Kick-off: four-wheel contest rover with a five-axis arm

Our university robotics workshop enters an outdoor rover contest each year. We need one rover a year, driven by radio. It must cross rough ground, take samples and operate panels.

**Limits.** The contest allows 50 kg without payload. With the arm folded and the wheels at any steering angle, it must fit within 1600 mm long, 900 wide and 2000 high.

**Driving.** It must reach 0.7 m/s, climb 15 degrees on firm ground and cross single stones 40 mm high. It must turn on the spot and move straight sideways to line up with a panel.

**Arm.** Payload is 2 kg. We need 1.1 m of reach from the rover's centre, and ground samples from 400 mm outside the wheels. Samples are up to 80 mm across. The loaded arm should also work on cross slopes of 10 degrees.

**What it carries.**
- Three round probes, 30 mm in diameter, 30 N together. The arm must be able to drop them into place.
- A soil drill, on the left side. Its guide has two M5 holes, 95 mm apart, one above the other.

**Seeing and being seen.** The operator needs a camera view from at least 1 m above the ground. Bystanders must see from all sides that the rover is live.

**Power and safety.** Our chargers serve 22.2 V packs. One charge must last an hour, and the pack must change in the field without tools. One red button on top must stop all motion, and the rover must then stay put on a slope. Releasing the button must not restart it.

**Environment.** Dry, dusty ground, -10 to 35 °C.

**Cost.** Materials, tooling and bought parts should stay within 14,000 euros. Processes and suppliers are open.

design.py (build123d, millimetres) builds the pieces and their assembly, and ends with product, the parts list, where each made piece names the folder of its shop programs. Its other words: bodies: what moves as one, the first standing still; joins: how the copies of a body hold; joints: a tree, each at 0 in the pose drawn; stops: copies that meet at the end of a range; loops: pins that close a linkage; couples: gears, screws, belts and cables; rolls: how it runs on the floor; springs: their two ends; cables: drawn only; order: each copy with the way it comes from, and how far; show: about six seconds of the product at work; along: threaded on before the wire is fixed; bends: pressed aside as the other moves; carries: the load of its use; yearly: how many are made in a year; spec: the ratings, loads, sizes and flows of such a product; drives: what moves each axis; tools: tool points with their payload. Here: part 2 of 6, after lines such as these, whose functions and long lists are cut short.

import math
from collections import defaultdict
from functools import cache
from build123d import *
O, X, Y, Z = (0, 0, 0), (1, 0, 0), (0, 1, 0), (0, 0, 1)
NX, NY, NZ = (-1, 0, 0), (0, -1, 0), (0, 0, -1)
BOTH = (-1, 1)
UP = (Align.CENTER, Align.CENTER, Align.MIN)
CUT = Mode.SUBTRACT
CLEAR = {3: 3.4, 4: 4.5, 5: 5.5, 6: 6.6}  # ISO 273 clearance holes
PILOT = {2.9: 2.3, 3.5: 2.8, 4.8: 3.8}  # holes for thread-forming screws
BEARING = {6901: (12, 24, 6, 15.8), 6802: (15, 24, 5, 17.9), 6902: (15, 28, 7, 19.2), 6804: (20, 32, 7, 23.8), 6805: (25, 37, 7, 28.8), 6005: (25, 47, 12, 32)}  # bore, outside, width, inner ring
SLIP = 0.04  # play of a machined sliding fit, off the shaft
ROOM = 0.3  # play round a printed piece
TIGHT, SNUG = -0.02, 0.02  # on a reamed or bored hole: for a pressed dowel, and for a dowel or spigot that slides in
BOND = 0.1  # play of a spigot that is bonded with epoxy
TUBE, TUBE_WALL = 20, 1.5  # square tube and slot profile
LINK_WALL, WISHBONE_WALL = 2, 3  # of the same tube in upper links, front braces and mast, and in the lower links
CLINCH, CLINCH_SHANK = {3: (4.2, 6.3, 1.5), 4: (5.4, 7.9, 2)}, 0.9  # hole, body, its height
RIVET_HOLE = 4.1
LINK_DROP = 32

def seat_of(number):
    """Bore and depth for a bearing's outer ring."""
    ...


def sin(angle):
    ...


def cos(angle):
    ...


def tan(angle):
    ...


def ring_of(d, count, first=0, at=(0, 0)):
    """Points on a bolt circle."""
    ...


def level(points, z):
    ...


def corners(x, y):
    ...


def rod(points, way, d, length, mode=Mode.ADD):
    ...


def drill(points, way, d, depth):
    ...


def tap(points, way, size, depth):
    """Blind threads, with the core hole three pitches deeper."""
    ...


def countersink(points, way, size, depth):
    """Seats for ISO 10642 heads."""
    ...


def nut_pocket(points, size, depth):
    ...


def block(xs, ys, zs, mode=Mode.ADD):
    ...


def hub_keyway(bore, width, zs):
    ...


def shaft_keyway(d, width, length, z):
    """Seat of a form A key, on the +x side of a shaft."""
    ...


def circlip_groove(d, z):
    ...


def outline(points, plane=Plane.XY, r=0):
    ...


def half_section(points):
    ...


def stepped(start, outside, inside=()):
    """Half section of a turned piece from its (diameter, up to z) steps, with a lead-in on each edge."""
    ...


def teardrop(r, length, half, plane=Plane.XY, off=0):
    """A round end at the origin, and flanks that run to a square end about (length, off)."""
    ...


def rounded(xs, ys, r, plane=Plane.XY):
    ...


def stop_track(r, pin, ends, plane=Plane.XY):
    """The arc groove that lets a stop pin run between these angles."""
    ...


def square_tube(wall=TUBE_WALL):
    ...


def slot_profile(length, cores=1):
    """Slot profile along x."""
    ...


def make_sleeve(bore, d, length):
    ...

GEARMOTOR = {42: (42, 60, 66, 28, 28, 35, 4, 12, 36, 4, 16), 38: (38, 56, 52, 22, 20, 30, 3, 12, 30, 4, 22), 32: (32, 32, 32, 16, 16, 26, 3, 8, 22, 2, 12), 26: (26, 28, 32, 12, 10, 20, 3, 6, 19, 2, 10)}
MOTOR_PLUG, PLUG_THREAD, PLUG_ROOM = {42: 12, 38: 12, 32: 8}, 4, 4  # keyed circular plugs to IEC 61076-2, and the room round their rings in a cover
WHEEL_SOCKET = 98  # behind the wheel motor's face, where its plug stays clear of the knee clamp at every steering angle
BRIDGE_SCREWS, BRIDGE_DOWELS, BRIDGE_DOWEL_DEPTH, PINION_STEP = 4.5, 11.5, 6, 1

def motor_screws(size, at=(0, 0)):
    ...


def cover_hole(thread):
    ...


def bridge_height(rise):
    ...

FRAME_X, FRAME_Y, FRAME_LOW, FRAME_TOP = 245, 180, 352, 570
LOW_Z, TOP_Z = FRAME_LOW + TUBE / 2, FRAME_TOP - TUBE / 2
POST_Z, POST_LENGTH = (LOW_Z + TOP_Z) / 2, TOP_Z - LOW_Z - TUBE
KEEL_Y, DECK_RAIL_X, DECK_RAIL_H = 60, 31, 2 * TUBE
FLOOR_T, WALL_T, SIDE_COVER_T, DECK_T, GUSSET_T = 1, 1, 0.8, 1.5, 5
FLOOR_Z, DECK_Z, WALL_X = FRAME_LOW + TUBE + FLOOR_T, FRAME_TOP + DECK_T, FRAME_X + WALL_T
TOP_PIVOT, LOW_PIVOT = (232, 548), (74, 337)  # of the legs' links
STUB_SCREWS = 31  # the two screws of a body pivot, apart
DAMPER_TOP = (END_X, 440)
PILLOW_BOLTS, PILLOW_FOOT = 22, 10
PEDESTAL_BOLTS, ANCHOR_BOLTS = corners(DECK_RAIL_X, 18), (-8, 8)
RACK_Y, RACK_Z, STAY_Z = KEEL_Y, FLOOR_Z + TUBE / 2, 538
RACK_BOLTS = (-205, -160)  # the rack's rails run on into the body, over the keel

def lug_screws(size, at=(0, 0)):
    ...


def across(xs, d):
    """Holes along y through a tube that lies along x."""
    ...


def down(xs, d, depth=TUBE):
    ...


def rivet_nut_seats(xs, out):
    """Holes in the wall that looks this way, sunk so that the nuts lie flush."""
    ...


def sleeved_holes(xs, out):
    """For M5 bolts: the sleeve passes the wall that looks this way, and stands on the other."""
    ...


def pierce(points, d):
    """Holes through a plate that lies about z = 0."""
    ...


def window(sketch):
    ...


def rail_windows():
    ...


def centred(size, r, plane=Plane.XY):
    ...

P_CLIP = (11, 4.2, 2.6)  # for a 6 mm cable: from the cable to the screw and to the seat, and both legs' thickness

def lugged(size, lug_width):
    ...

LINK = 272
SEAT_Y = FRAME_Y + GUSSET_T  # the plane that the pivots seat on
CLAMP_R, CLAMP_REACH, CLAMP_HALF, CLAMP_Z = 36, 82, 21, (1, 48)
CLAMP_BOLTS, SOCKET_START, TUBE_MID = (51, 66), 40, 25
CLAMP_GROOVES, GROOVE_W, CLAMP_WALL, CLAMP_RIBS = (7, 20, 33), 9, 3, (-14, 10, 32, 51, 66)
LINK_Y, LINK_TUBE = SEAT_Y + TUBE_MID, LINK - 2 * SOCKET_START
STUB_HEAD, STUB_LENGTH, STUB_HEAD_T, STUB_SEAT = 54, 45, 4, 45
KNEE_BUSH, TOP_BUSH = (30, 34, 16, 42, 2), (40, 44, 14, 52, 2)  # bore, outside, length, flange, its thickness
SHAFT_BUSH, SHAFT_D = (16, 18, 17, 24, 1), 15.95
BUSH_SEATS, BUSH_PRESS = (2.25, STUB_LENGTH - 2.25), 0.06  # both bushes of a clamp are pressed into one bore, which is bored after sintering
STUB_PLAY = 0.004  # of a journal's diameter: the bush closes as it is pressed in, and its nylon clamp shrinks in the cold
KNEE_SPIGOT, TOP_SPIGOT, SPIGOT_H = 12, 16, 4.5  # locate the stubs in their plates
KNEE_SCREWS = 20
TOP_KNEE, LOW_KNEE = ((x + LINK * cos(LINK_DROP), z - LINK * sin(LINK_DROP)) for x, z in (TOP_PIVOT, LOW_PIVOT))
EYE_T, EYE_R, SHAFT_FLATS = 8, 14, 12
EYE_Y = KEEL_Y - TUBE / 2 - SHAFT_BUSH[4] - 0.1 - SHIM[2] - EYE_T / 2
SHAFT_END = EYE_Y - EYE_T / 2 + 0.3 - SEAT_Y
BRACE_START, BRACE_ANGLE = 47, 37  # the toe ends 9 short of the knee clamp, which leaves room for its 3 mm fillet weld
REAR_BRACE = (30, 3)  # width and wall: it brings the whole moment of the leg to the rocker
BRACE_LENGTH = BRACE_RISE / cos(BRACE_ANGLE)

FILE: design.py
SADDLE, SADDLE_BOLTS, SADDLE_EYE, SADDLE_T = (132, 188), (139, 152), (171, 58), 6  # along the lower link, and square to it
DAMPER_LOW = (LOW_PIVOT[0] + SADDLE_EYE[0] * cos(LINK_DROP) + SADDLE_EYE[1] * sin(LINK_DROP), LOW_PIVOT[1] - SADDLE_EYE[0] * sin(LINK_DROP) + SADDLE_EYE[1] * cos(LINK_DROP))
DAMPER, DAMPER_EYE_W = math.dist(DAMPER_TOP, DAMPER_LOW), 12
EYE_WASHER = (5.3, 10, 1)  # ISO 7089 M5: keeps an eye on its sleeve where it has no cheek
REBOUND, BUMP, BUMP_RUBBER = 7, 35, (16, 12)  # the stroke each way from the ride height; the rubber takes the last 4
SPRING_D, SPRING_START, SPRING_FITTED = 26, 33, 83
FRONT_SPRING, REAR_SPRING = (3.4, 9.5, 91.5), (3, 8, 91.5)  # wire, active coils, free length: 12.4 and 8.5 N/mm
DAMPER_ROD, RETAINER_T, RETAINER_SPIGOT, ROD_STUD = 6, 4, (19, 3), (5, 9)  # the spigot stands in the spring, the stud in the rod end
SPRING_END = SPRING_START + SPRING_FITTED
ROD_END = SPRING_END + RETAINER_T
ANCHOR_T, ANCHOR_Z = 10, (504, 554)
ANCHOR = (-DECK_RAIL_X - (TUBE + ANCHOR_T) / 2, 511)  # the rear dampers lie inside the body
ROCKER_EYE = (ANCHOR[0] + DAMPER, ANCHOR[1])
REAR_DAMPER_Y = EYE_Y - EYE_T / 2 - DAMPER_EYE_W / 2
ANCHOR_HALF = REAR_DAMPER_Y - DAMPER_EYE_W / 2


def clamp_body(bush):
    """The ribbed clamp that holds a link's tube; z runs outward from the pivot's seat."""
    grooves = teardrop(CLAMP_R + 1, CLAMP_REACH - 4, CLAMP_HALF + 3) - teardrop((bush or TOP_BUSH)[1] / 2 + 1.5 * CLAMP_WALL, CLAMP_REACH, TUBE / 2 + CLAMP_WALL)
    grooves -= [rounded((x - 1.5, x + 1.5), (-2 * CLAMP_R, 2 * CLAMP_R), 0) for x in CLAMP_RIBS]
    half = TUBE / 2 + 0.1
    extrude(teardrop(CLAMP_R, CLAMP_REACH, CLAMP_HALF, Plane.XY.offset(CLAMP_Z[0])), CLAMP_Z[1] - CLAMP_Z[0], dir=Z)
    chamfer(edges().group_by(Axis.Z)[-1], 2.5)
    for z in CLAMP_GROOVES:
        extrude(Pos(0, 0, z) * grooves, GROOVE_W, dir=Z, mode=CUT)
    block((SOCKET_START, CLAMP_REACH), (-half, half), (TUBE_MID - half, TUBE_MID + half), CUT)
    drill([(x, 0, 0) for x in CLAMP_BOLTS], Z, CLEAR[5], CLAMP_Z[1])
    drill([(x, 0, CLAMP_Z[1]) for x in CLAMP_BOLTS], NZ, 10, 5)
    nut_pocket([(x, 0, 0) for x in CLAMP_BOLTS], 5, 10)
    extrude(rounded(((bush or TOP_BUSH)[1] / 2 + 1.5 * CLAMP_WALL, SOCKET_START - CLAMP_WALL), (-13, 13), 3), STUB_LENGTH - 5, mode=CUT)  # cored from behind
    if bush:
        drill([O], Z, bush[1] - BUSH_PRESS, CLAMP_Z[1])
        drill([O], Z, bush[3] + 2, BUSH_SEATS[0])
        drill([(0, 0, BUSH_SEATS[1])], Z, STUB_HEAD + 1, 2 * STUB_HEAD_T)


@cache
def make_knee_clamp():
    with BuildPart() as p:
        clamp_body(KNEE_BUSH)
    return p.part


@cache
def make_top_clamp():
    with BuildPart() as p:
        clamp_body(TOP_BUSH)
    return p.part


@cache
def make_root_clamp():
    screws = [q for hand in BOTH for q in ring_of(STUB_SCREWS, 2, 90 + hand * LINK_DROP)]  # a pair for each hand
    with BuildPart() as p:
        clamp_body(None)
        rod([(0, 0, CLAMP_Z[0])], NZ, 21, CLAMP_Z[0] + GUSSET_T - SHAFT_BUSH[4] - 0.1)
        drill([(0, 0, -GUSSET_T)], Z, SHAFT_BUSH[0] + 0.2, 2 * CLAMP_Z[1])
        drill([(0, 0, STUB_LENGTH)], Z, STUB_HEAD + ROOM, 2 * STUB_HEAD_T)
        drill([(s * 17, 0, 0) for s in BOTH], Z, 11, STUB_LENGTH - 5)
        drill(level(screws, CLAMP_Z[0]), Z, CLEAR[5], CLAMP_Z[1])
        nut_pocket(level(screws, CLAMP_Z[0]), 5, 10)
    return p.part


def stub(journal, spigot, screws):
    top = STUB_LENGTH + STUB_HEAD_T
    revolve(stepped(-SPIGOT_H, [(spigot - SNUG, 0), (journal * (1 - STUB_PLAY), STUB_LENGTH), (STUB_HEAD, top)], [(spigot - 4.5, STUB_LENGTH - 4), (0, top)]), Axis.Z)
    drill(level(screws, top), NZ, CLEAR[5], top)
    drill(level(screws, top), NZ, 9, top - STUB_SEAT)


@cache
def make_knee_stub():
    with BuildPart() as p:
        stub(KNEE_BUSH[0], KNEE_SPIGOT, ring_of(KNEE_SCREWS, 4))
    return p.part


@cache
def make_top_stub():
    with BuildPart() as p:
        stub(TOP_BUSH[0], TOP_SPIGOT, ring_of(STUB_SCREWS, 2))
        drill([(x, y, 0) for x, y in ring_of(27, 8) if abs(y) > 1], Z, 9, STUB_LENGTH - 4)  # lightening
    return p.part


@cache
def make_leg_shaft():
    d = SHAFT_D
    with BuildPart() as p:
        revolve(stepped(SHAFT_END, [(d, STUB_LENGTH)]), Axis.Z)
        for s in BOTH:
            block((-d, d), (s * (SHAFT_FLATS / 2 - 0.05), s * d), (SHAFT_END, SHAFT_END + EYE_T - 0.3), CUT)
        tap([(0, 0, SHAFT_END)], Z, 6, 14)
        tap([(0, 0, STUB_LENGTH)], NZ, 4, 11)
    return p.part


@cache
def make_root_cap():
    with BuildPart() as p:
        Cylinder(STUB_HEAD / 2, STUB_HEAD_T)
        pierce(ring_of(STUB_SCREWS, 2), CLEAR[5])
        countersink([(0, 0, STUB_HEAD_T / 2)], NZ, 4, STUB_HEAD_T)
    return p.part


def link_tube(wall, saddle_bolts=()):
    with BuildPart() as p:
        extrude(square_tube(wall), LINK_TUBE / 2, both=True)
        across([s * (LINK / 2 - x) for x in CLAMP_BOLTS for s in BOTH], CLEAR[5])
        if saddle_bolts:
            down([x - LINK / 2 for x in saddle_bolts], CLEAR[5])
    return p.part


@cache
def make_link_tube():
    return link_tube(LINK_WALL)


@cache
def make_wishbone_tube():
    return link_tube(WISHBONE_WALL)


@cache
def make_saddle_tube():
    return link_tube(WISHBONE_WALL, SADDLE_BOLTS)


def brace(width, wall):
    lean = width * tan(BRACE_ANGLE)
    with BuildPart() as p:
        extrude(centred((TUBE, width), 0, Plane.YZ) - centred((TUBE - 2 * wall, width - 2 * wall), 0, Plane.YZ), BRACE_LENGTH / 2 + width, both=True)
        extrude(outline([(i * BRACE_LENGTH / 2 + j * lean, j * width) for i, j in ((-1, -1), (1, -1), (1, 1), (-1, 1))], Plane.XZ), TUBE, both=True, mode=Mode.INTERSECT)
    return p.part


@cache
def make_brace():
    return brace(TUBE, LINK_WALL)


@cache
def make_rear_brace():
    return brace(*REAR_BRACE)


def brace_eye(width):
    """The plate at the brace's root, with the hole for the shaft's two flats."""
    extrude(teardrop(EYE_R, BRACE_START + math.ceil(width / 2 / cos(BRACE_ANGLE)) + 4, EYE_R, Plane.XY.rotated((0, 0, -LINK_DROP))), EYE_T / 2, both=True)
    with BuildSketch() as hole:
        Circle(SHAFT_BUSH[0] / 2 + 0.1)
        Rectangle(SHAFT_FLATS + 0.1, 2 * EYE_R, mode=Mode.INTERSECT)
    return hole.sketch


@cache
def make_brace_eye():
    with BuildPart() as p:
        window(brace_eye(TUBE))
    return p.part


@cache
def make_rocker():
    tip = (ROCKER_EYE[0] - LOW_PIVOT[0], ROCKER_EYE[1] - LOW_PIVOT[1])
    with BuildPart() as p:
        hole = brace_eye(REAR_BRACE[0])
        extrude(teardrop(EYE_R, math.hypot(*tip) + 9, 8, Plane.XY.rotated((0, 0, math.degrees(math.atan2(tip[1], tip[0]))))), EYE_T / 2, both=True)
        window(hole)
        pierce([(k * tip[0] / 10, k * tip[1] / 10) for k in range(2, 8)], 8)
        pierce([tip], CLEAR[5])
    return p.part


@cache
def make_pillow_block():
    top, foot = FRAME_LOW - LOW_PIVOT[1], PILLOW_BOLTS + 8
    with BuildPart() as p:
        extrude(teardrop(top, top, top), TUBE / 2, both=True)
        block((top - PILLOW_FOOT, top), (-foot, foot), (-TUBE / 2, TUBE / 2))
        pierce([(0, 0)], SHAFT_BUSH[1] - BUSH_PRESS)
        drill([(0, s * PILLOW_BOLTS, 0) for s in BOTH], X, CLEAR[5], top)
    return p.part


@cache
def make_saddle_riser():
    with BuildPart() as p:
        extrude(square_tube(), (SADDLE[1] - SADDLE[0]) / 2, both=True)
        sleeved_holes([x - sum(SADDLE) / 2 for x in SADDLE_BOLTS], Z)
    return p.part


@cache
def make_damper_saddle():
    base, (x, z) = 1.5 * TUBE, SADDLE_EYE
    with BuildPart() as p:
        extrude(half_section([(SADDLE[0], base), (SADDLE[1], base), (SADDLE[1], base + SADDLE_T), (x + 8, z + 7), (x - 7, z + 7), (x - 13, base + SADDLE_T), (SADDLE[0], base + SADDLE_T)]), TUBE / 2, both=True)
        block(SADDLE, (-DAMPER_EYE_W / 2, DAMPER_EYE_W / 2), (base + SADDLE_T, z + TUBE), CUT)
        drill([(x, -TUBE / 2, z)], Y, 5.2, TUBE)
        drill([(u, 0, base) for u in SADDLE_BOLTS], Z, CLEAR[5], SADDLE_T)
    return p.part


@cache
def make_damper_post():
    length = LINK_Y - DAMPER_EYE_W / 2 - FRAME_Y
    with BuildPart() as p:
        revolve(stepped(0, [(TUBE, 8), (13, length)], [(5.2, length)]), Axis.Z)
    return p.part


@cache
def make_damper_anchor():
    with BuildPart() as p:
        block((-ANCHOR_T / 2, ANCHOR_T / 2), (-ANCHOR_HALF, ANCHOR_HALF), ANCHOR_Z)
        drill([(-ANCHOR_T / 2, y, TOP_Z - TUBE) for y in ANCHOR_BOLTS], X, CLEAR[5], ANCHOR_T)
        for s in BOTH:
            tap([(0, s * ANCHOR_HALF, ANCHOR[1])], (0, -s, 0), 5, 14)
    return p.part


PISTON_Z, PISTON_T = 60, 4


def damper_eye(z):
    rod([(0, 0.2 - DAMPER_EYE_W / 2, z)], Y, 14, DAMPER_EYE_W - 0.4)
    drill([(0, -DAMPER_EYE_W, z)], Y, 8.1, 2 * DAMPER_EYE_W)


@cache
def make_damper_body():
    room = (PISTON_Z - PISTON_T / 2 - BUMP, PISTON_Z + PISTON_T / 2 + REBOUND)
    with BuildPart() as p:
        revolve(stepped(3, [(10, 14), (22, SPRING_START - 6), (SPRING_D + 1, SPRING_START), (18, room[1] + 4)]), Axis.Z)
        damper_eye(0)
        drill([(0, 0, room[0])], Z, 14, room[1] - room[0])
        drill([(0, 0, room[1])], Z, DAMPER_ROD + 0.05, 4)
    return p.part


@cache
def make_damper_rod():
    with BuildPart() as p:
        revolve(stepped(PISTON_Z - PISTON_T / 2, [(13.9, PISTON_Z + PISTON_T / 2), (DAMPER_ROD, SPRING_END), (ROD_STUD[0], ROD_END + ROD_STUD[1])]), Axis.Z)
    return p.part


@cache
def make_damper_rod_end():
    with BuildPart() as p:
        revolve(stepped(ROD_END, [(12, DAMPER - 12), (10, DAMPER - 3)]), Axis.Z)
        damper_eye(DAMPER)
        tap([(0, 0, ROD_END)], Z, ROD_STUD[0], ROD_STUD[1] + 2)
    return p.part


@cache
def make_spring_retainer():
    """A closed seat, which the rod end clamps on the rod's shoulder."""
    spigot, high = RETAINER_SPIGOT
    with BuildPart() as p:
        revolve(stepped(-high, [(spigot, 0), (SPRING_D + 1, RETAINER_T)], [(BUMP_RUBBER[0] + 0.6, 0), (ROD_STUD[0] + 0.1, RETAINER_T)]), Axis.Z)
    return p.part


@cache
def make_front_spring():
    return make_sleeve(SPRING_D - 2 * FRONT_SPRING[0], SPRING_D, SPRING_FITTED)


@cache
def make_rear_spring():
    return make_sleeve(SPRING_D - 2 * REAR_SPRING[0], SPRING_D, SPRING_FITTED)


# ======== Steering
STEER_X, STEER_Y, GEARBOX_Z = 494, 258, 326
KNEE_T = 6  # in 7075 it yields at 450 N sideways on the tread, nearly three times the drive's peak
KNEE_BACK = SEAT_Y - KNEE_T
GEARBOX_HALF, GEARBOX_BACK, GEARBOX_H, WORM_OFFSET, GEARBOX_SCREWS, HOLLOW_HALF = 40, 57, 28, 30, 65, 31.5  # size 030 worm gearbox: M6 on 65, hollow shaft 14 x 63
NEMA_23, NECK_D, STEPPER_X = 57, 44, (47, 63, 93, 108)
SHELL_HALF, SHELL_H, SHELL_GAP, SHELL_CORNER = 45.5, 36, 12, 14
SHELL_SCREWS, SHELL_FRONT, NUT_BAR = corners(32, 24), 7, (76, 12, 6)  # the bar lies in a slot, so far behind the shell's seat
SHELL_WINDOW, SHELL_TONGUE, TONGUE_PLAY = (22, 27), (17, 4), 0.4  # the shells' tongues fit this window of the knee plate
STEER_RANGE, STEER_STOP, STEER_PIN = 92, 50, (6, 20, 5)  # a pin on the fork at this radius, standing so far out of it
KNOCK_OUT = 3  # the pin stands on the floor of its seat, and is driven out through this hole
LID_D, LID_H, LID_SCREWS = 56, 20, 46
ENCODER_D, ENCODER_MAGNET, MAGNET_SEAT = 30, (6, 3), 0.5  # the lid centres the board; the magnet stands out of the kingpin, whose steel would short its poles
KINGPIN, KINGPIN_FLANGE, KINGPIN_SCREWS, KINGPIN_KEY, KINGPIN_ROOT = 14, 40, 29, (5, 25, 322), 1
KINGPIN_JOURNAL, KINGPIN_SHOULDER = KINGPIN - 0.02, 20
DRIVER_BOX, DRIVER_BOX_AT, DRIVER_BOX_SCREWS, DRIVER_BOX_FOOT = (96, 46, 30), (392, 402), [(-41, -16), (41, 16)], 5
KNEE_CLIP = (350, 296)  # the wheel cable's slack begins here
STEPPER_DRIVER, DRIVER_LEADS = (66, 36, 20), 9


@cache
def make_knee_plate():
    (x, z), r, front, low = LOW_KNEE, 27, STEER_X + SHELL_HALF, GEARBOX_Z - SHELL_H + 2
    rim = [(x - r, z), (x + r, z), (x + r, 264), (362, low), (front, low), (front, GEARBOX_Z + SHELL_H), (492, 394), (484, 420), (470, 430), (362, 430), (x - r, 348)]
    with BuildPart() as p:
        extrude(outline(rim), KNEE_T / 2, both=True)
        rod([(x, z, -KNEE_T / 2)], Z, 2 * r, KNEE_T)
        window(outline([(310, 298), (310, 335), (360, 388), (402, 388)], r=2))
        window(outline([(424, 382), (424, 347), (388, 347)], r=2))
        for half_x, half_z in ((38, 16), SHELL_WINDOW):
            window(rounded((STEER_X - half_x, STEER_X + half_x), (GEARBOX_Z - half_z, GEARBOX_Z + half_z), 6))
        pierce(ring_of(KNEE_SCREWS, 4, 0, TOP_KNEE) + ring_of(KNEE_SCREWS, 4, 0, LOW_KNEE), 5)
        pierce([TOP_KNEE, LOW_KNEE], KNEE_SPIGOT + SNUG)
        pierce(lug_screws(STEPPER_DRIVER, DRIVER_BOX_AT), 3)
        pierce([(STEER_X + u, GEARBOX_Z + w) for u, w in SHELL_SCREWS], CLEAR[5])
        pierce([(DRIVER_BOX_AT[0] + u, DRIVER_BOX_AT[1] + w) for u, w in DRIVER_BOX_SCREWS] + [(KNEE_CLIP[0], KNEE_CLIP[1] + P_CLIP[0])], 4)
    return p.part


def gearbox_shell():
    """Half of the gearbox's cradle; x points away from the knee plate."""
    back, h, c, inner = SEAT_Y - STEER_Y, SHELL_HALF, SHELL_CORNER, GEARBOX_HALF + ROOM
    screws, bar = [(back, u, w) for u, w in SHELL_SCREWS if w > 0], back + SHELL_FRONT
    extrude(outline([(back, -h), (h - c, -h), (h, c - h), (h, h - c), (h - c, h), (back, h)]), SHELL_H)
    chamfer(edges().group_by(Axis.Z)[-1], 2)
    block((-GEARBOX_BACK - ROOM, h), (-h, h), (0, SHELL_GAP), CUT)
    extrude(outline([(-GEARBOX_BACK - ROOM, -inner), (inner - c + 2, -inner), (inner, c - 2 - inner), (inner, inner - c + 2), (inner - c + 2, inner), (-GEARBOX_BACK - ROOM, inner)]), GEARBOX_H, mode=CUT)
    drill([(-WORM_OFFSET, -h, 0)], Y, NECK_D + 2, 2 * h)
    drill([O], Z, 36, SHELL_H)
    countersink(level(ring_of(GEARBOX_SCREWS, 4, 45), SHELL_H), NZ, 6, SHELL_H)
    drill(screws, X, CLEAR[5], -back - GEARBOX_BACK)
    block((bar, bar + NUT_BAR[2] + ROOM), (-NUT_BAR[0] / 2 - ROOM, NUT_BAR[0] / 2 + ROOM), (0, screws[0][2] + NUT_BAR[1] / 2), CUT)
    block((back + 3, bar), (-24, 24), (0, SHELL_TONGUE[0] - 3), CUT)
    tongue = centred([2 * half - TONGUE_PLAY for half in SHELL_WINDOW], 6, Plane.YZ.offset(back)) & rounded((-h, h), (SHELL_TONGUE[0], SHELL_H), 0, Plane.YZ.offset(back))
    extrude(tongue, SHELL_TONGUE[1], dir=NX)


@cache
def make_gearbox_shell():
    with BuildPart() as p:
        gearbox_shell()
        drill(level(ring_of(LID_SCREWS, 2, 90), GEARBOX_H), Z, PILOT[2.9], SHELL_H)
    return p.part


@cache
def make_lower_shell():
    """The fork's stop pin runs in its groove, and ends on its two ears."""
    with BuildPart() as p:
        gearbox_shell()
        for s in BOTH:
            block((0, 14), (s * (SHELL_HALF - 3), s * (STEER_STOP + 6)), (GEARBOX_H - 2, SHELL_H))
        extrude(stop_track(STEER_STOP, STEER_PIN[0], (180 - STEER_RANGE, 180 + STEER_RANGE), Plane.XY.offset(SHELL_H)), 0.5 - STEER_PIN[2], mode=CUT)
    return p.part


@cache
def make_nut_bar():
    with BuildPart() as p:
        Box(*NUT_BAR)
        pierce([(x, 0) for x, z in SHELL_SCREWS if z > 0], 5)
    return p.part


@cache
def make_encoder_lid():
    r, pocket = LID_D / 2, (ENCODER_D + ROOM) / 2
    with BuildPart() as p:
        revolve(half_section([(pocket, 0), (r, 0), (r, 4), (19, 13), (17, 13), (17, LID_H), (3, LID_H), (3, LID_H - 3), (11, LID_H - 3), (11, 4.6), (pocket, 4.6)]), Axis.Z)
        drill(level(ring_of(LID_SCREWS, 2), 0), Z, 3.2, 3)
        drill(level(ring_of(LID_SCREWS, 2), 3), Z, 6.4, LID_H)
    return p.part


@cache
def make_steering_encoder():
    with BuildPart() as p:
        rod([O], NZ, ENCODER_D, 1.6)
        block((-2.5, 2.5), (-2.2, 2.2), (-2.8, -1.6))
    return p.part


def kingpin(journal):
    seat, top = GEARBOX_Z - HOLLOW_HALF, GEARBOX_Z + SHELL_H - ENCODER_MAGNET[1] + MAGNET_SEAT
    with BuildPart() as p:
        revolve(stepped(FORK_TOP - 5, [(KINGPIN_FLANGE, FORK_TOP), (KINGPIN_SHOULDER, seat), (journal, top)]), Axis.Z)
        fillet(p.edges().filter_by(GeomType.CIRCLE).filter_by_position(Axis.Z, seat, seat).sort_by(SortBy.RADIUS)[0], KINGPIN_ROOT)
        circlip_groove(KINGPIN, GEARBOX_Z + HOLLOW_HALF)
        shaft_keyway(KINGPIN, *KINGPIN_KEY)
        drill(level(ring_of(KINGPIN_SCREWS, 4, 45), FORK_TOP - 5), Z, 5, 5)
        drill(level(ring_of(KINGPIN_SCREWS, 2), FORK_TOP - 5), Z, 6 + TIGHT, 5)
        drill([(0, 0, top)], NZ, ENCODER_MAGNET[0] + BOND, MAGNET_SEAT)  # centres the encoder's magnet
    return p.part


@cache
def make_kingpin():
    """Quenched and tempered bar, induction hardened 2 deep on journal and fillet: it yields at 240 N m; a rock at full speed brings 145."""
    return kingpin(KINGPIN_JOURNAL)


@cache
def make_driver_box():
    with BuildPart() as p:
        extrude(centred(DRIVER_BOX, 4), DRIVER_BOX[2])
        chamfer(p.edges().group_by(Axis.Z)[-1], 1.5)
        extrude(centred((DRIVER_BOX[0] - 4, DRIVER_BOX[1] - 4), 2), DRIVER_BOX[2] - 2, mode=CUT)
        feet = level(corners(*DRIVER_BOX_SCREWS[1]), 0)  # a pair for each hand
        rod(feet, Z, 12, DRIVER_BOX[2] - 2)
        drill(feet, Z, CLEAR[4], DRIVER_BOX[2])
        drill([(x, y, DRIVER_BOX_FOOT) for x, y, _ in feet], Z, 8.4, DRIVER_BOX[2])
        extrude(rounded((-5.5, 5.5), (-6, DRIVER_LEADS + 5.5), 5, Plane.YZ), DRIVER_BOX[0], both=True, mode=CUT)  # it lifts off over the leads
    return p.part


@cache
def make_stepper_driver():
    with BuildPart() as p:
        lugged(STEPPER_DRIVER, 16)
    return p.part


@cache
def make_steering_gearbox():
    """Its output stands along y, the worm runs along x to the motor, z points away from the knee plate."""
    h, c = GEARBOX_HALF, SHELL_CORNER
    plan = lambda inset, plane: outline([(inset - h, -GEARBOX_BACK), (h - inset, -GEARBOX_BACK), (h - inset, h - c - inset), (h - c - inset, h - inset), (c + inset - h, h - inset), (inset - h, h - c - inset)], plane, 5)
    with BuildPart() as p:
        extrude(plan(5, Plane.XZ), GEARBOX_H, both=True)
        for y, thick in ((-21, 14), (-7, 3), (0, 3), (7, 3), (21, 14)):  # flanges and cooling fins
            extrude(plan(0, Plane.XZ.offset(y)), thick / 2, both=True)
        rod([(-h, 0, -WORM_OFFSET)], X, NECK_D - 6, 2 * h)
        rod([(0, 0, -WORM_OFFSET)], X, NECK_D, STEPPER_X[0])
        stepper_slice(STEPPER_X[0], STEPPER_X[1], NEMA_23, 4)
        drill([(0, -GEARBOX_H, 0)], Y, 25.1, 2 * GEARBOX_H)
        for s in BOTH:
            drill([(x, s * GEARBOX_H, z) for x, z in ring_of(GEARBOX_SCREWS, 4, 45)], (0, -s, 0), 6, 11)
    return p.part

def stepper_slice(x0, x1, size, corner):
    h = size / 2
    rim = [(h, corner - h), (h, h - corner), (h - corner, h), (corner - h, h)]
    extrude(outline([(s * y, s * z - WORM_OFFSET) for s in BOTH for y, z in rim], Plane.YZ.offset(x0)), x1 - x0)


@cache
def make_stepper_stator():
    with BuildPart() as p:
        stepper_slice(STEPPER_X[1], STEPPER_X[2], NEMA_23 - 1, 10)
    return p.part


@cache
def make_stepper_end_bell():
    with BuildPart() as p:
        stepper_slice(STEPPER_X[2], STEPPER_X[3], NEMA_23, 9)
        drill([(STEPPER_X[3], 0, -WORM_OFFSET)], NX, 9, 4)
    return p.part


@cache
def make_steering_output():
    with BuildPart() as p:
        revolve(stepped(-HOLLOW_HALF, [(25, HOLLOW_HALF)], [(KINGPIN, HOLLOW_HALF)]), Axis.Z)
        with Locations((0, 0, -HOLLOW_HALF)):
            Cone(KINGPIN / 2 + KINGPIN_ROOT, KINGPIN / 2, KINGPIN_ROOT, align=UP, mode=CUT)
        hub_keyway(KINGPIN, KINGPIN_KEY[0], (-HOLLOW_HALF, HOLLOW_HALF))
    return p.part


# ======== Fork and wheel. Along the axle, z is measured outward from the tyre's middle
TYRE_R, TYRE_W, TREAD_H, BAND, SEAT_BAND = 125, 140, 3, 1.8, 0.8  # bands and webs as thick as at the tyre's sides
TYRE_WEBS, WEB_T, WEB_ROOT, TREAD_BARS, TREAD_W, TREAD_WAVE, TREAD_START = 30, 1.1, 1, 20, 4.5, 14, 1.8
WEB_BOW, WEB_LEAN, TYRE_DRAFT = 6, 3, 0.5  # the cells narrow from both sides to the middle, so that the mould's cores draw
RIM_R, RIM_T, TYRE_KEYWAY = 80, 1.5, (5, 9.2)
FORK_GAP, FORK_T, FORK_LOW, FORK_TOP, FORK_BLOCK = 50, 3, 262, 289, (-74, 32)
FORK_LEG, FORK_FOOT = (-108, -77), 20
KINGPIN_WASHER = (FORK_LOW + 7, FORK_LOW + 10)  # spreads the pull of the kingpin's screws
FORK_BOLTS = [(y, z) for y in (25, -25, -68) for z in (269, 282)]
FORK_WEBS, WEB, WEB_SCREWS = [(sum(FORK_LEG) / 2, z) for z in (160, 208, 256)], (24, 8), 8  # each web is screwed to both plates
AXLE_FLANGE, AXLE_D, AXLE_SCREWS, AXLE_END = (-24, -14), 64, 13, 28.5
HUB_D, HUB_Z, HUB_SCREWS, WHEEL_BEARINGS = 54, (-5, 30), 45.5, (-5, 18)
DRIVE_T, HUB_WAIST = 4, (41, 3, 18)  # the waist's diameter and ends
DRIVE_END_ROOM = 2  # past the end of the gearmotor's shaft, so that it takes no thrust
SPOKES, SPOKE_W, SPOKE_SLOT, SPOKE_T, SPOKE_BEND, SPOKE_ROOT, SPOKE_DISH = 6, 14, 6, 2, 2, 31, 22
SPOKE_TIP = math.sqrt((RIM_R - RIM_T) ** 2 - (SPOKE_W / 2) ** 2)  # the tab's corners lie on the rim
SPOKE_RUN = (SPOKE_TIP - SPOKE_BEND - SPOKE_T - SPOKE_ROOT) / cos(SPOKE_DISH)
SPOKE_HOLE, SPOKE_END, SPIDER_HOLE = 29, 35, 36
RIM_SCREWS_Z = (HUB_Z[0] - SPOKE_HOLE, HUB_Z[1] + DRIVE_T + SPOKE_HOLE)
MOTOR_COVER_Z, MOTOR_COVER_SCREW = (-182, -138, -104, -80), (-92, 19)
MOTOR_LID, MOTOR_LID_T, MOTOR_LID_SCREWS = (56, FORK_GAP), 3, corners(21.5, 18.5)


def tyre_cell(z):
    """The gap between two webs, at this distance from the tyre's middle."""
    grow = (TYRE_W / 2 - abs(z)) * tan(TYRE_DRAFT)
    inner, outer, half = RIM_R + 0.05 + SEAT_BAND + grow, TYRE_R - TREAD_H - BAND - grow, WEB_T / 2 + grow
    stations = ((inner, 0), ((inner + outer) / 2, WEB_BOW), (outer, WEB_LEAN))
    near, far = ([ring_of(2 * r, 1, turn + math.degrees((off + s * half) / r))[0] for r, off in stations] for turn, s in ((0, 1), (360 / TYRE_WEBS, -1)))
    with BuildSketch(Plane.XY.offset(z)) as s:
        with BuildLine():
            ThreePointArc(*near)
            RadiusArc(near[2], far[2], -outer)
            ThreePointArc(*far[::-1])
            RadiusArc(far[0], near[0], inner)
        make_face()
        chamfer(s.vertices(), WEB_ROOT)
    return s.sketch


@cache
def make_tyre():
    outer, half = TYRE_R - TREAD_H - BAND, TYRE_W / 2
    wave = [(-half, 1), (-0.68 * half, 1), (-0.36 * half, -1), (0.36 * half, -1), (0.68 * half, 1), (half, 1)]
    bar = [(k * TREAD_WAVE / 2 + side * TREAD_W / 2, z) for side in BOTH for z, k in wave[::side]]
    with BuildPart() as tread:
        for k in range(TREAD_BARS):
            extrude(outline(bar, Plane.YZ.rotated((0, 0, TREAD_START + 360 * k / TREAD_BARS)).offset(outer + 1)), TREAD_H + BAND)
        Cylinder(TYRE_R, TYRE_W, mode=Mode.INTERSECT)
    with BuildPart() as cell:
        loft([tyre_cell(z) for z in (-half, 0, half)], ruled=True)
    with BuildPart() as key:
        loft([centred([size + 2 * (SEAT_BAND + (half - abs(z)) * tan(TYRE_DRAFT)) for size in TYRE_KEYWAY], 0, Plane.XY.offset(z)) for z in (-half, 0, half)], ruled=True)
    with BuildPart() as p:
        Cylinder(outer + BAND, TYRE_W)
        with PolarLocations(0, TYRE_WEBS):
            add(cell.part, mode=CUT)
        with PolarLocations(RIM_R, SPOKES):
            add(key.part)
            Box(*TYRE_KEYWAY, TYRE_W, mode=CUT)  # keyed on the rivets and nuts of the spokes
        Cylinder(RIM_R + 0.05, TYRE_W, mode=CUT)
        add(tread.part)
    return p.part


def radial(r, z):
    """Point and direction of each spoke."""
    return [((x * r, y * r, z), (x, y, 0)) for x, y in ring_of(2, SPOKES)]


@cache
def make_rim():
    with BuildPart() as p:
        Cylinder(RIM_R, TYRE_W)
        Cylinder(RIM_R - RIM_T, TYRE_W, mode=CUT)
        for z, d in zip(RIM_SCREWS_Z, (RIVET_HOLE, CLINCH[4][0])):
            for at, way in radial(RIM_R - 2 * RIM_T, z):
                drill([at], way, d, 3 * RIM_T)
    return p.part


def spider(centre_hole, tip_hole):
    first = Vector(SPOKE_ROOT, SPOKE_BEND + SPOKE_T)  # centres of the two bends
    second = first + Vector(cos(SPOKE_DISH), sin(SPOKE_DISH)) * SPOKE_RUN
    on = lambda centre, r, angle: centre + Vector(sin(angle), -cos(angle)) * r
    with BuildSketch(Plane.XZ) as side:
        with BuildLine():
            for r in (SPOKE_BEND, SPOKE_BEND + SPOKE_T):
                Line((HUB_D / 2 - 2, first.Y - r), on(first, r, 0))
                ThreePointArc(*(on(first, r, a) for a in (0, SPOKE_DISH / 2, SPOKE_DISH)))
                Line(on(first, r, SPOKE_DISH), on(second, r, SPOKE_DISH))
                ThreePointArc(*(on(second, r, a) for a in (SPOKE_DISH, 60, 90)))
                Line(on(second, r, 90), (second.X + r, SPOKE_END))
            Line((HUB_D / 2 - 2, 0), (HUB_D / 2 - 2, SPOKE_T))
            Line((SPOKE_TIP - SPOKE_T, SPOKE_END), (SPOKE_TIP, SPOKE_END))
        make_face()
    middle = (first + second) / 2
    with BuildPart() as spoke:
        extrude(side.sketch, SPOKE_W / 2, both=True)
        with BuildSketch(Plane((middle.X, 0, middle.Y), x_dir=(cos(SPOKE_DISH), 0, sin(SPOKE_DISH)), z_dir=(sin(SPOKE_DISH), 0, -cos(SPOKE_DISH)))):
            SlotOverall(SPOKE_RUN - 9, SPOKE_SLOT)
        extrude(amount=3 * SPOKE_T, mode=CUT)
        drill([(SPOKE_TIP, 0, SPOKE_HOLE)], NX, tip_hole, SPOKE_T)
    with BuildPart() as p:
        rod([O], Z, HUB_D + 2, SPOKE_T)
        with PolarLocations(0, SPOKES):
            add(spoke.part)
        pierce(ring_of(HUB_SCREWS, SPOKES, 30), CLEAR[4])
        if centre_hole:
            pierce([(0, 0)], centre_hole)
    return p.part


@cache
def make_outer_spider():
    return spider(0, CLEAR[4])


@cache
def make_inner_spider():
    return spider(SPIDER_HOLE, RIVET_HOLE)


@cache
def make_hub():
    seat, width = seat_of(6805)
    with BuildPart() as p:
        revolve(stepped(HUB_Z[0], [(HUB_D, HUB_Z[1])], [(seat, WHEEL_BEARINGS[0] + width), (34, WHEEL_BEARINGS[1]), (seat, HUB_Z[1])]), Axis.Z)
        revolve(rounded((HUB_WAIST[0] / 2, HUB_D), HUB_WAIST[1:], 0, Plane.XZ), Axis.Z, mode=CUT)
        drill(level(ring_of(HUB_SCREWS, SPOKES, 30), HUB_Z[0]), Z, 4, HUB_Z[1] - HUB_Z[0])
    return p.part


@cache
def make_drive_flange():
    top, shaft, key = HUB_Z[1] + DRIVE_T, GEARMOTOR[42][7], GEARMOTOR[42][9]
    with BuildPart() as p:
        revolve(stepped(-6, [(19, HUB_Z[1] - 1), (BEARING[6805][1] - SLIP, HUB_Z[1]), (HUB_D, top)], [(shaft, AXLE_FLANGE[0] + GEARMOTOR[42][8] + DRIVE_END_ROOM), (shaft - 3, top)]), Axis.Z)
        hub_keyway(shaft, key, (-6, top))
        drill(level(ring_of(HUB_SCREWS, SPOKES, 30), top), NZ, CLEAR[4], DRIVE_T)
    return p.part


@cache
def make_axle():
    back, front = AXLE_FLANGE
    with BuildPart() as p:
        revolve(stepped(back, [(AXLE_D, front), (27.6, HUB_Z[0]), (BEARING[6805][0], AXLE_END)], [(GEARMOTOR[42][4] + 0.1, back + 2.5), (20, AXLE_END)]), Axis.Z)
        circlip_groove(25, WHEEL_BEARINGS[1] + BEARING[6805][2])
        drill(level(motor_screws(42), front), NZ, CLEAR[4], front - back)
        for s in BOTH:
            block((s * FORK_GAP / 2, s * AXLE_D), (-AXLE_D, AXLE_D), AXLE_FLANGE, CUT)
            tap([(s * FORK_GAP / 2, k * AXLE_SCREWS, sum(AXLE_FLANGE) / 2) for k in BOTH], (-s, 0, 0), 4, 8)
    return p.part


def web_screws():
    return [(y + s * WEB_SCREWS, z) for y, z in FORK_WEBS for s in BOTH]


@cache
def make_fork_plate():
    (back, front), foot = FORK_LEG, AXLE_FLANGE[1]
    rim = [(FORK_BLOCK[1], FORK_LOW), (FORK_BLOCK[1], FORK_TOP), (back + 20, FORK_TOP), (back, FORK_TOP - 20), (back, TYRE_R + 10), (front, TYRE_R - FORK_FOOT), (foot, TYRE_R - FORK_FOOT),
           (foot, TYRE_R + FORK_FOOT), (front + 15, TYRE_R + FORK_FOOT), (front, TYRE_R + 2 * FORK_FOOT), (front, FORK_LOW - 14), (front + 14, FORK_LOW)]
    with BuildPart() as p:
        extrude(outline(rim, r=3), FORK_T / 2, both=True)
        pierce(FORK_BOLTS + [(sum(AXLE_FLANGE) / 2, TYRE_R + s * AXLE_SCREWS) for s in BOTH] + [(MOTOR_COVER_SCREW[0], TYRE_R + MOTOR_COVER_SCREW[1])], CLEAR[4])
        pierce(web_screws(), CLEAR[4])
    return p.part


@cache
def make_fork_web():
    with BuildPart() as p:
        Box(FORK_GAP, *WEB)
        pierce([(0, 0)], ELBOW_BUSH[1])  # in the top web, it takes the bush that guides the motor's cable
        for s in BOTH:
            tap([(s * FORK_GAP / 2, k * WEB_SCREWS, 0) for k in BOTH], (-s, 0, 0), 4, 8)
    return p.part


@cache
def make_fork_block():
    with BuildPart() as p:
        block((-FORK_GAP / 2, FORK_GAP / 2), FORK_BLOCK, (FORK_LOW, FORK_TOP))
        block((3 - FORK_GAP / 2, FORK_GAP / 2 - 3), (FORK_BLOCK[0] + 11, -30), (FORK_LOW, FORK_TOP - 3), CUT)  # cored from below
        rod([(0, -STEER_STOP, FORK_TOP)], NZ, 14, FORK_TOP - FORK_LOW)
        block((-2, 2), (FORK_BLOCK[0], -30), (FORK_LOW, FORK_TOP))
        block((-FORK_GAP / 2, FORK_GAP / 2), (-STEER_STOP - 2, -STEER_STOP + 2), (FORK_TOP - STEER_PIN[1] + STEER_PIN[2], FORK_TOP))
        drill([(0, -STEER_STOP, FORK_TOP)], NZ, STEER_PIN[0] + TIGHT, STEER_PIN[1] - STEER_PIN[2])
        drill([(0, -STEER_STOP, FORK_LOW)], Z, KNOCK_OUT, FORK_TOP - FORK_LOW)
        drill(level(ring_of(KINGPIN_SCREWS, 2), FORK_LOW), Z, 6 + SNUG, FORK_TOP - FORK_LOW)
        drill([(0, 0, FORK_TOP)], NZ, KINGPIN_FLANGE + ROOM, 5)
        drill(level(ring_of(KINGPIN_SCREWS, 4, 45), FORK_LOW), Z, CLEAR[5], FORK_TOP - FORK_LOW)
        drill([(0, 0, FORK_LOW)], Z, KINGPIN_FLANGE + 2 * ROOM, KINGPIN_WASHER[1] - FORK_LOW)
        drill([(-FORK_GAP / 2, w, z) for w, z in FORK_BOLTS], X, CLEAR[4], FORK_GAP)
    return p.part


@cache
def make_kingpin_washer():
    with BuildPart() as p:
        Cylinder(KINGPIN_FLANGE / 2, KINGPIN_WASHER[1] - KINGPIN_WASHER[0])
        pierce(ring_of(KINGPIN_SCREWS, 4, 45), CLEAR[5])
        pierce([(0, 0)], 16)
    return p.part


@cache
def make_motor_cover():
    """x points up."""
    end, neck, root, front = MOTOR_COVER_Z
    start = end + MOTOR_LID_T
    with BuildPart() as p:
        extrude(centred(MOTOR_LID, 9, Plane.XY.offset(start)), neck - start)
        rod([(0, 0, neck)], Z, 45, root - neck)
        extrude(centred((FORK_GAP, FORK_GAP), 3, Plane.XY.offset(root)), front - root)
        extrude(centred((52, 46), 7, Plane.XY.offset(start)), neck - start - 2, mode=CUT)
        rod(level(MOTOR_LID_SCREWS, start), Z, 9, 10)
        drill(level(MOTOR_LID_SCREWS, start), Z, PILOT[2.9], 10)
        drill([(0, 0, start)], Z, 41, front - start)
        drill([(0, 0, root)], Z, GEARMOTOR[42][0] + 0.6, front - root)
        drill([(0, 0, AXLE_FLANGE[0] - WHEEL_SOCKET)], X, cover_hole(MOTOR_PLUG[42]), 30)
        for s in BOTH:
            drill([(MOTOR_COVER_SCREW[1], s * FORK_GAP / 2, MOTOR_COVER_SCREW[0])], (0, -s, 0), PILOT[3.5], 12)
    return p.part


@cache
def make_motor_lid():
    with BuildPart() as p:
        extrude(centred(MOTOR_LID, 9), MOTOR_LID_T)
        chamfer(p.edges().group_by(Axis.Z)[-1], 1.5)
        pierce(MOTOR_LID_SCREWS, 3.2)
    return p.part


# ======== Front rack and probe holder
RACK_PLATE, RACK_PLATE_T = (76, FRAME_LOW, 408), 4
RACK_X = (-730, RACK_BOLTS[1] + 15)
RACK_TOP, RACK_BARS, RACK_BAR_HALF = RACK_Z + TUBE / 2, (-435, -580), 80
UPRIGHT_X, UPRIGHT_T, UPRIGHT_SCREWS = RACK_BARS[1] - TUBE / 2, 3, 22
STAY_D, STAY_WALL, TIE_ROD = 22, 2, 370
END_WASHER = (6.4, 23.5, 3)  # one ends the shoulder shaft
TRAY_X, TRAY_Y, TRAY_T, TRAY_BOLTS = (-738, -598), 186, 1.5, (-700, -625)
HOLDER, HOLDER_X, HOLDER_Z, HOLDER_WALL = (128, 286, 182), -670, 420, 1.5
ARCH_HALF, ARCH_H, ARCH_R = 108, 106, 22
CUPS, CUP_D, CUP_DEEP = (-92, 0, 92), 76, 72
CUP_RIM, CUP_BORE = 4, 32  # below the rim a funnel leads into a bore that keeps a probe upright
HOLDER_FEET, HOLDER_SPACER = corners(HOLDER[0] / 2 - 12, HOLDER[1] / 2 - 8), 10
HOOP_Y, HOOP_W, HOOP_T, HOOP_Z, HOOP_SCREWS = 48, 12, 2, (116, 190, 276), (124, 164)
BINDING_W, BINDING_T = 9, 1


@cache
def make_rack_plate():
    half, low, high = RACK_PLATE
    with BuildPart() as p:
        extrude(rounded((-half, half), (low, high), 4), RACK_PLATE_T / 2, both=True)
        pierce([(s * KEEL_Y, LOW_Z) for s in BOTH], CLEAR[5])
        rail_windows()
        window(rounded((-28, 28), (RACK_Z - 10, RACK_Z + 10), 4))
    return p.part


@cache
def make_rack_rail():
    with BuildPart() as p:
        slot_profile(RACK_X[1] - RACK_X[0])
        down([x - sum(RACK_X) / 2 for x in RACK_BARS + TRAY_BOLTS + RACK_BOLTS], CLEAR[5])
    return p.part


@cache
def make_rack_bar():
    with BuildPart() as p:
        extrude(square_tube(), RACK_BAR_HALF, both=True)
        sleeved_holes([s * RACK_Y for s in BOTH], Z)
        rivet_nut_seats([s * UPRIGHT_SCREWS for s in BOTH], Y)
    return p.part


@cache
def make_rack_upright():
    with BuildPart() as p:
        extrude(outline([(-34, RACK_TOP), (34, RACK_TOP), (34, RACK_TOP + TUBE), (15, STAY_Z + 15), (-15, STAY_Z + 15), (-34, RACK_TOP + TUBE)], r=3), UPRIGHT_T / 2, both=True)
        pierce([(s * UPRIGHT_SCREWS, RACK_TOP + TUBE / 2) for s in BOTH], CLEAR[4])
        pierce([(0, STAY_Z)], CLEAR[6])
    return p.part


@cache
def make_rack_stay():
    with BuildPart() as p:
        rod([O], Z, STAY_D, -WALL_X - UPRIGHT_X)
        drill([O], Z, STAY_D - 2 * STAY_WALL, -WALL_X - UPRIGHT_X)
    return p.part


@cache
def make_rack_tray():
    with BuildPart() as p:
        extrude(rounded(TRAY_X, (-TRAY_Y, TRAY_Y), 4), TRAY_T / 2, both=True)
        pierce([(x, s * RACK_Y) for x in TRAY_BOLTS for s in BOTH], CLEAR[5])
        pierce([(HOLDER_X + x, y) for x, y in HOLDER_FEET], CLEAR[4])
    return p.part


def arch(grow, plane=Plane.YZ):
    return rounded((-ARCH_HALF - grow, ARCH_HALF + grow), (-2 * ARCH_R, ARCH_H + grow), ARCH_R + grow, plane)


def cup(grow):
    mouth, bore, throat = CUP_D / 2 + grow, CUP_BORE / 2 + grow, CUP_RIM + grow / 2 + (CUP_D - CUP_BORE) / 2
    section = half_section([(0, 0), (mouth, 0), (mouth, -CUP_RIM - grow / 2), (bore, -throat), (bore, -CUP_DEEP - grow), (0, -CUP_DEEP - grow)])
    return Solid.revolve(section.face(), 360, Axis.Z)


@cache
def make_probe_holder():
    (x, y, h), wall = (HOLDER[0] / 2, HOLDER[1] / 2, HOLDER[2]), HOLDER_WALL
    legs = HOLDER_Z - RACK_TOP - TRAY_T - HOLDER_SPACER
    with BuildPart() as p:
        block((-x, x), (-y, y), (0, h))
        extrude(arch(0), HOLDER[0], both=True, mode=CUT)
        extrude(rounded((wall - y, y - wall), (0, h - wall), 0, Plane.YZ) - arch(wall), x - wall, both=True, mode=CUT)
        with Locations(*[(0, v, h) for v in CUPS]):
            add(cup(wall))
            add(cup(0), mode=CUT)
        rod(level(HOLDER_FEET, -legs), Z, 8, legs + 20)
        for u, v in HOLDER_FEET:
            block((u - 1.5, u + 1.5), (v, math.copysign(y, v)), (0, 20))
        drill(level(HOLDER_FEET, -legs), Z, PILOT[3.5], 14)
        for s in BOTH:
            screws = [(s * x, k * HOOP_Y, z) for k in BOTH for z in HOOP_SCREWS]
            rod(screws, (-s, 0, 0), 8, 9)
            drill(screws, (-s, 0, 0), PILOT[2.9], 9)
    return p.part


@cache
def make_edge_binding():
    (x, y, h), w = (HOLDER[0] / 2 + 0.1, HOLDER[1] / 2 + 0.1, HOLDER[2]), BINDING_W
    t = BINDING_T
    with BuildPart() as p:
        block((-x - t, x + t), (-y - t, y + t), (0, h + t))
        block((-x, x), (-y, y), (0, h), CUT)
        block((w - x, x - w), (w - y, y - w), (0, h + t), CUT)
        block((-x - t, x + t), (w - y, y - w), (0, h - w), CUT)
        block((w - x, x - w), (-y - t, y + t), (0, h - w), CUT)
        for s in BOTH:
            for k in BOTH:
                block((s * (x - 0.1), s * (x + t)), (k * HOOP_Y - HOOP_W / 2 - 0.5, k * HOOP_Y + HOOP_W / 2 + 0.5), (0, h + t), CUT)
    return p.part


@cache
def make_arch_binding():
    with BuildPart() as p:
        extrude(arch(BINDING_W - 1) - arch(-BINDING_T - 0.1), -BINDING_T)
        extrude(arch(-0.1) - arch(-BINDING_T - 0.1), BINDING_W)
        block((-BINDING_W, BINDING_W), (-HOLDER[1], HOLDER[1]), (-3 * ARCH_R, 0), CUT)
    return p.part


@cache
def make_hoop():
    low, spring, top = HOOP_Z
    with BuildPart() as p:
        with BuildSketch():
            with BuildLine():
                for half, crown in ((HOOP_Y + HOOP_W / 2, top), (HOOP_Y - HOOP_W / 2, top - HOOP_W)):
                    r = half - 18  # of the crown, between flanks that lean in
                    lean = math.degrees(math.atan2(crown - r - spring, half) - math.acos(r / math.hypot(half, crown - r - spring)))
                    touch = (r * cos(lean), crown - r - r * sin(lean))
                    ThreePointArc(touch, (0, crown), (-touch[0], touch[1]))
                    for s in BOTH:
                        Polyline((s * touch[0], touch[1]), (s * half, spring), (s * half, low))
                for s in BOTH:
                    Line((s * (HOOP_Y - HOOP_W / 2), low), (s * (HOOP_Y + HOOP_W / 2), low))
            make_face()
        extrude(amount=HOOP_T / 2, both=True)
        pierce([(s * HOOP_Y, z) for s in BOTH for z in HOOP_SCREWS], CLEAR[3])
    return p.part


# ======== Mast
MAST_ROOT, MAST_LEAN, MAST_Z, MAST_W, CHEEK_T = (302, FRAME_TOP), 17, (500, 1180), 26, 1.5
MAST_LENGTH = (MAST_Z[1] - MAST_Z[0]) / cos(MAST_LEAN)
MAST_MIDDLE = (MAST_ROOT[0] + (sum(MAST_Z) / 2 - MAST_ROOT[1]) * tan(MAST_LEAN), sum(MAST_Z) / 2)
MAST_RIVETS = sorted([k * 85 for k in range(-4, 5)] + [s * (340 - k * 28) for s in BOTH for k in (1, 2)])  # along the core, from its middle; closer at the ends
MAST_BUSH = (8, 1.5, 1)  # spigot, flange and wall of the cable guard in each end of the core
FOOT_X, FOOT_SCREWS_Z = WALL_X + TUBE / 2, (395, 460, 525)
HEAD_X, HEAD_Z, HEAD_T, HEAD_D = 352, 1265, 9, 84
TONGUE, TONGUE_BOLTS = (396, 502, 25), (412, 486)
RING_R, RING_INNER, RING_H, RING_BULGE, RING_WALL, RING_GAP = 150, 122, 73, 5, 1.5, 35
RING_ARMS = (50, 135)
RADIO_D, RADIO_H, RADIO_SCREWS = 50, 113, 30
ANTENNA_D, ANTENNA_H = 22, 308
DOME_SCREWS = 64


def mast_x(z):
    return MAST_ROOT[0] + (z - MAST_ROOT[1]) * tan(MAST_LEAN)


def mast_rivets():
    return [(MAST_MIDDLE[0] + s * sin(MAST_LEAN), MAST_MIDDLE[1] + s * cos(MAST_LEAN)) for s in MAST_RIVETS]


@cache
def make_mast_core():
    with BuildPart() as p:
        extrude(square_tube(LINK_WALL), MAST_LENGTH / 2, both=True)
        across(MAST_RIVETS, RIVET_HOLE)
    return p.part


@cache
def make_mast_bush():
    (spigot, flange, wall), inside = MAST_BUSH, TUBE - 2 * LINK_WALL - ROOM
    with BuildPart() as p:
        extrude(centred((TUBE - 2 * ROOM, TUBE - 2 * ROOM), 1), flange)
        extrude(centred((inside, inside), 1.5), -spigot)
        window(centred((inside - 2 * wall, inside - 2 * wall), 0.5))
        chamfer(p.faces().sort_by(Axis.Z)[-1].inner_wires()[0].edges(), 0.8)
    return p.part


@cache
def make_mast_foot():
    with BuildPart() as p:
        extrude(square_tube(), (FRAME_TOP - FRAME_LOW) / 2, both=True)
        sleeved_holes([z - POST_Z for z in FOOT_SCREWS_Z], Y)
        sleeved_holes([LOW_Z - POST_Z, TOP_Z - POST_Z], Z)
    return p.part


@cache
def make_mast_cheek():
    half, knee, back, top = MAST_W / 2 / cos(MAST_LEAN), MAST_Z[1], WALL_X + TUBE, HEAD_Z + TONGUE[2]
    flare = (mast_x(670) - half, 670)
    with BuildPart() as p:
        with BuildSketch():
            with BuildLine():
                Polyline((WALL_X, DECK_Z), (WALL_X, FRAME_LOW), (back, FRAME_LOW), (back + 8, FRAME_LOW + 28), (mast_x(DECK_Z) + half, DECK_Z), (mast_x(knee) + half, knee), (TONGUE[1], top), (TONGUE[0], top), (TONGUE[0], HEAD_Z), (mast_x(knee) - half, knee), flare)
                TangentArc(flare, (WALL_X, DECK_Z), tangent=(-sin(MAST_LEAN), -cos(MAST_LEAN)))
            make_face()
        extrude(amount=CHEEK_T / 2, both=True)
        window(outline([(TONGUE[1] - MAST_W, knee + 32), (TONGUE[1] - MAST_W, HEAD_Z), (TONGUE[0] + 32, HEAD_Z)], r=3))
        pierce(mast_rivets(), RIVET_HOLE)
        pierce([(FOOT_X, z) for z in FOOT_SCREWS_Z], CLEAR[5])
        pierce([(x, HEAD_Z + TONGUE[2] / 2) for x in TONGUE_BOLTS], CLEAR[4])
    return p.part


@cache
def make_mast_head():
    with BuildPart() as p:
        rod([O], Z, HEAD_D, HEAD_T)
        block((RADIO_D / 2 + 1, TONGUE[1] - HEAD_X), (-TUBE / 2, TUBE / 2), (0, TONGUE[2]))
        reach = RING_INNER - 0.3
        for angle in [s * a for a in RING_ARMS for s in BOTH]:
            side = Plane.XZ.rotated((0, 0, angle))
            extrude(outline([(0, 0), (reach, 0), (reach, RING_H / 2 + 7), (reach - 4, RING_H / 2 + 7), (reach - 4, HEAD_T + 8), (reach - 12, HEAD_T), (0, HEAD_T)], side), 8, both=True)
            drill([(reach * cos(angle), reach * sin(angle), RING_H / 2)], (-cos(angle), -sin(angle), 0), CLEAR[4], 4)
        drill([(x - HEAD_X, -TUBE / 2, TONGUE[2] / 2) for x in TONGUE_BOLTS], Y, CLEAR[4], TUBE)
        drill(level(ring_of(RADIO_SCREWS, 2, 90), 0), Z, CLEAR[4], HEAD_T)
        drill(level(ring_of(RADIO_SCREWS, 2, 90), 0), Z, 8.4, 3)
        drill(level(ring_of(DOME_SCREWS, 3, 180), 0), Z, CLEAR[4], HEAD_T)
        drill([O], Z, 16, HEAD_T)
    return p.part


@cache
def make_light_ring():
    """Half of the ring, hollow, with a seam round its middle."""
    with BuildSketch(Plane.XZ.rotated((0, 0, RING_GAP))) as section:
        for inset, mode in ((0, Mode.ADD), (RING_WALL, CUT)):
            h, r = RING_H / 2 - inset, RING_R - inset
            with BuildLine():
                ThreePointArc((r - RING_BULGE, -h), (r, 0), (r - RING_BULGE, h))
                Polyline((r - RING_BULGE, h), (RING_INNER + inset, h), (RING_INNER + inset, -h), (r - RING_BULGE, -h))
            make_face(mode=mode)
        with Locations((RING_R, 0)):
            Rectangle(0.8, 0.8, mode=CUT)
    with BuildPart() as p:
        revolve(section.sketch, Axis.Z, 180 - RING_GAP - 0.05)
        add(Solid.extrude(Face(section.sketch.face().outer_wire()), (-RING_WALL * sin(RING_GAP), RING_WALL * cos(RING_GAP), 0)))
        drill([((RING_INNER + 13) * cos(RING_GAP), (RING_INNER + 13) * sin(RING_GAP), 0)], (-sin(RING_GAP), cos(RING_GAP), 0), 8, 3)
        for angle in RING_ARMS:
            way, at = (cos(angle), sin(angle), 0), ((RING_INNER + 0.5) * cos(angle), (RING_INNER + 0.5) * sin(angle), 0)
            rod([at], way, 9, 10)
            drill([((RING_INNER - 1) * way[0], (RING_INNER - 1) * way[1], 0)], way, PILOT[3.5], 12)
    return p.part


@cache
def make_led_strip():
    r = RING_INNER + RING_WALL
    with BuildPart() as p:
        revolve(rounded((r, r + 2), (-6, 6), 0, Plane.XZ.rotated((0, 0, RING_GAP + 4))), Axis.Z, 180 - RING_GAP - 8)
    return p.part


@cache
def make_radio():
    with BuildPart() as p:
        revolve(stepped(0, [(RADIO_D, RADIO_H)]), Axis.Z)
        drill(level(ring_of(RADIO_SCREWS, 2, 90), 0), Z, 4, 9)
        drill([(0, 0, RADIO_H)], NZ, 16, 12)
    return p.part


@cache
def make_antenna():
    with BuildPart() as p:
        revolve(stepped(-10, [(16, 0), (ANTENNA_D + 2, 8), (16, 14), (ANTENNA_D - 1, 28), (ANTENNA_D, ANTENNA_H - 20), (ANTENNA_D + 1.5, ANTENNA_H)]), Axis.Z)
    return p.part


@cache
def make_dome_camera_housing():
    with BuildPart() as p:
        revolve(half_section([(0, 0), (39, 0), (40, -6), (59, -32), (62, -34), (66, -62), (0, -62)]), Axis.Z)
        revolve(half_section([(62, -38.5), (64, -38.5), (64, -39.5), (62, -39.5)]), Axis.Z, mode=CUT)  # the seam of its cap
        for x, y in ring_of(2, 3, -120):
            drill([(50.5 * x, 50.5 * y, -24)], (x, y, 0), 5, 8)  # its locking screws lie in these
        drill(level(ring_of(DOME_SCREWS, 3, 180), 0), NZ, 4, 9)
    return p.part


@cache
def make_dome_camera_bezel():
    with BuildPart() as p:
        revolve(half_section([(0, -62), (65, -62), (60, -74), (46, -84), (0, -84)]), Axis.Z)
    return p.part


@cache
def make_dome_camera_bubble():
    with BuildPart() as p:
        for r, mode in ((40, Mode.ADD), (38, CUT)):
            with BuildSketch(Plane.XZ):
                with BuildLine():
                    Polyline((0, -96 - r), (0, -84), (r, -84), (r, -96))
                    RadiusArc((r, -96), (0, -96 - r), r)
                make_face()
            revolve(axis=Axis.Z, mode=mode)
    return p.part


@cache
def make_dome_camera_eye():
    with BuildPart() as p:
        with Locations((0, 0, -96)):
            Sphere(34)
        block((-40, 40), (-40, 40), (-84, -60), CUT)
        drill([(-34 * cos(25), 0, -96 - 34 * sin(25))], (cos(25), 0, sin(25)), 18, 4)
    return p.part


# ======== Arm: pedestal and slewing axis. z is the height above the floor
PEDESTAL_D, PEDESTAL_FLANGE, PEDESTAL_FLANGE_T, PEDESTAL_TOP = 58, 86, 5, 668
PEDESTAL_SLOT, PEDESTAL_SLOT_Z, PEDESTAL_SLOT_OFF = 9, (591, 626), 11
SLEW_BEARINGS = (DECK_Z + 5, PEDESTAL_TOP - BEARING[6005][2])
SLEW_PLATE_T, SLEW_PLATE_SCREWS = 6, 52.5  # two dowels lie on the same circle
SLEW_TEETH, SLEW_FACE, SLEW_HUB = (78, 24), (675, 687), 34  # module 1
SLEW_MOTOR_X = sum(SLEW_TEETH) / 2
SLEW_BRIDGE = SLEW_FACE[1] + PINION_STEP - PEDESTAL_TOP - SLEW_PLATE_T
GUARD_R, GUARD_SCREWS, GUARD_H, COLLAR_R = (41.5, 43.5), ring_of(94, 2, 90), bridge_height(SLEW_BRIDGE), 41.5
SLEW_RANGE = (-158, 170)  # from straight ahead, left positive: to the right the upper arm meets the mast sooner
SLEW_STOP, SLEW_PIN, SLEW_HOME = (30, 270), (6, 12), (34.5, 90)  # radius and angle of the stop pin and of the home switch
SLEW_TRACK = [SLEW_STOP[1] - 180 - end for end in SLEW_RANGE[::-1]]
SLEW_MAGNET = SLEW_HOME[1] - 180 - sum(SLEW_RANGE) / 2
SLEW_LOCK, SLEW_LOCK_D, SLEW_LOCK_ANGLE = 608, 23, 294.5  # the spacer's set screw, reached through a window, holds the spindle down by a groove
SPINDLE_FLANGE, SPINDLE_FLANGE_T, SPINDLE_SCREWS, SLEW_KEY = 58, 7, 45, (6, 14, 677.5)
BOOM_Z, BOOM_H, BOOM_W, BOOM_WALL, BOOM_X = 780, 120, 60, 3, (-45, 365)
BOOM_LOW = BOOM_Z - BOOM_H / 2
NUT_PLATE = (52, 48, 6)


def pedestal_slots():
    """Eight windows, milled in pairs from four sides."""
    return [(angle, s * PEDESTAL_SLOT_OFF) for angle in range(0, 360, 90) for s in BOTH]
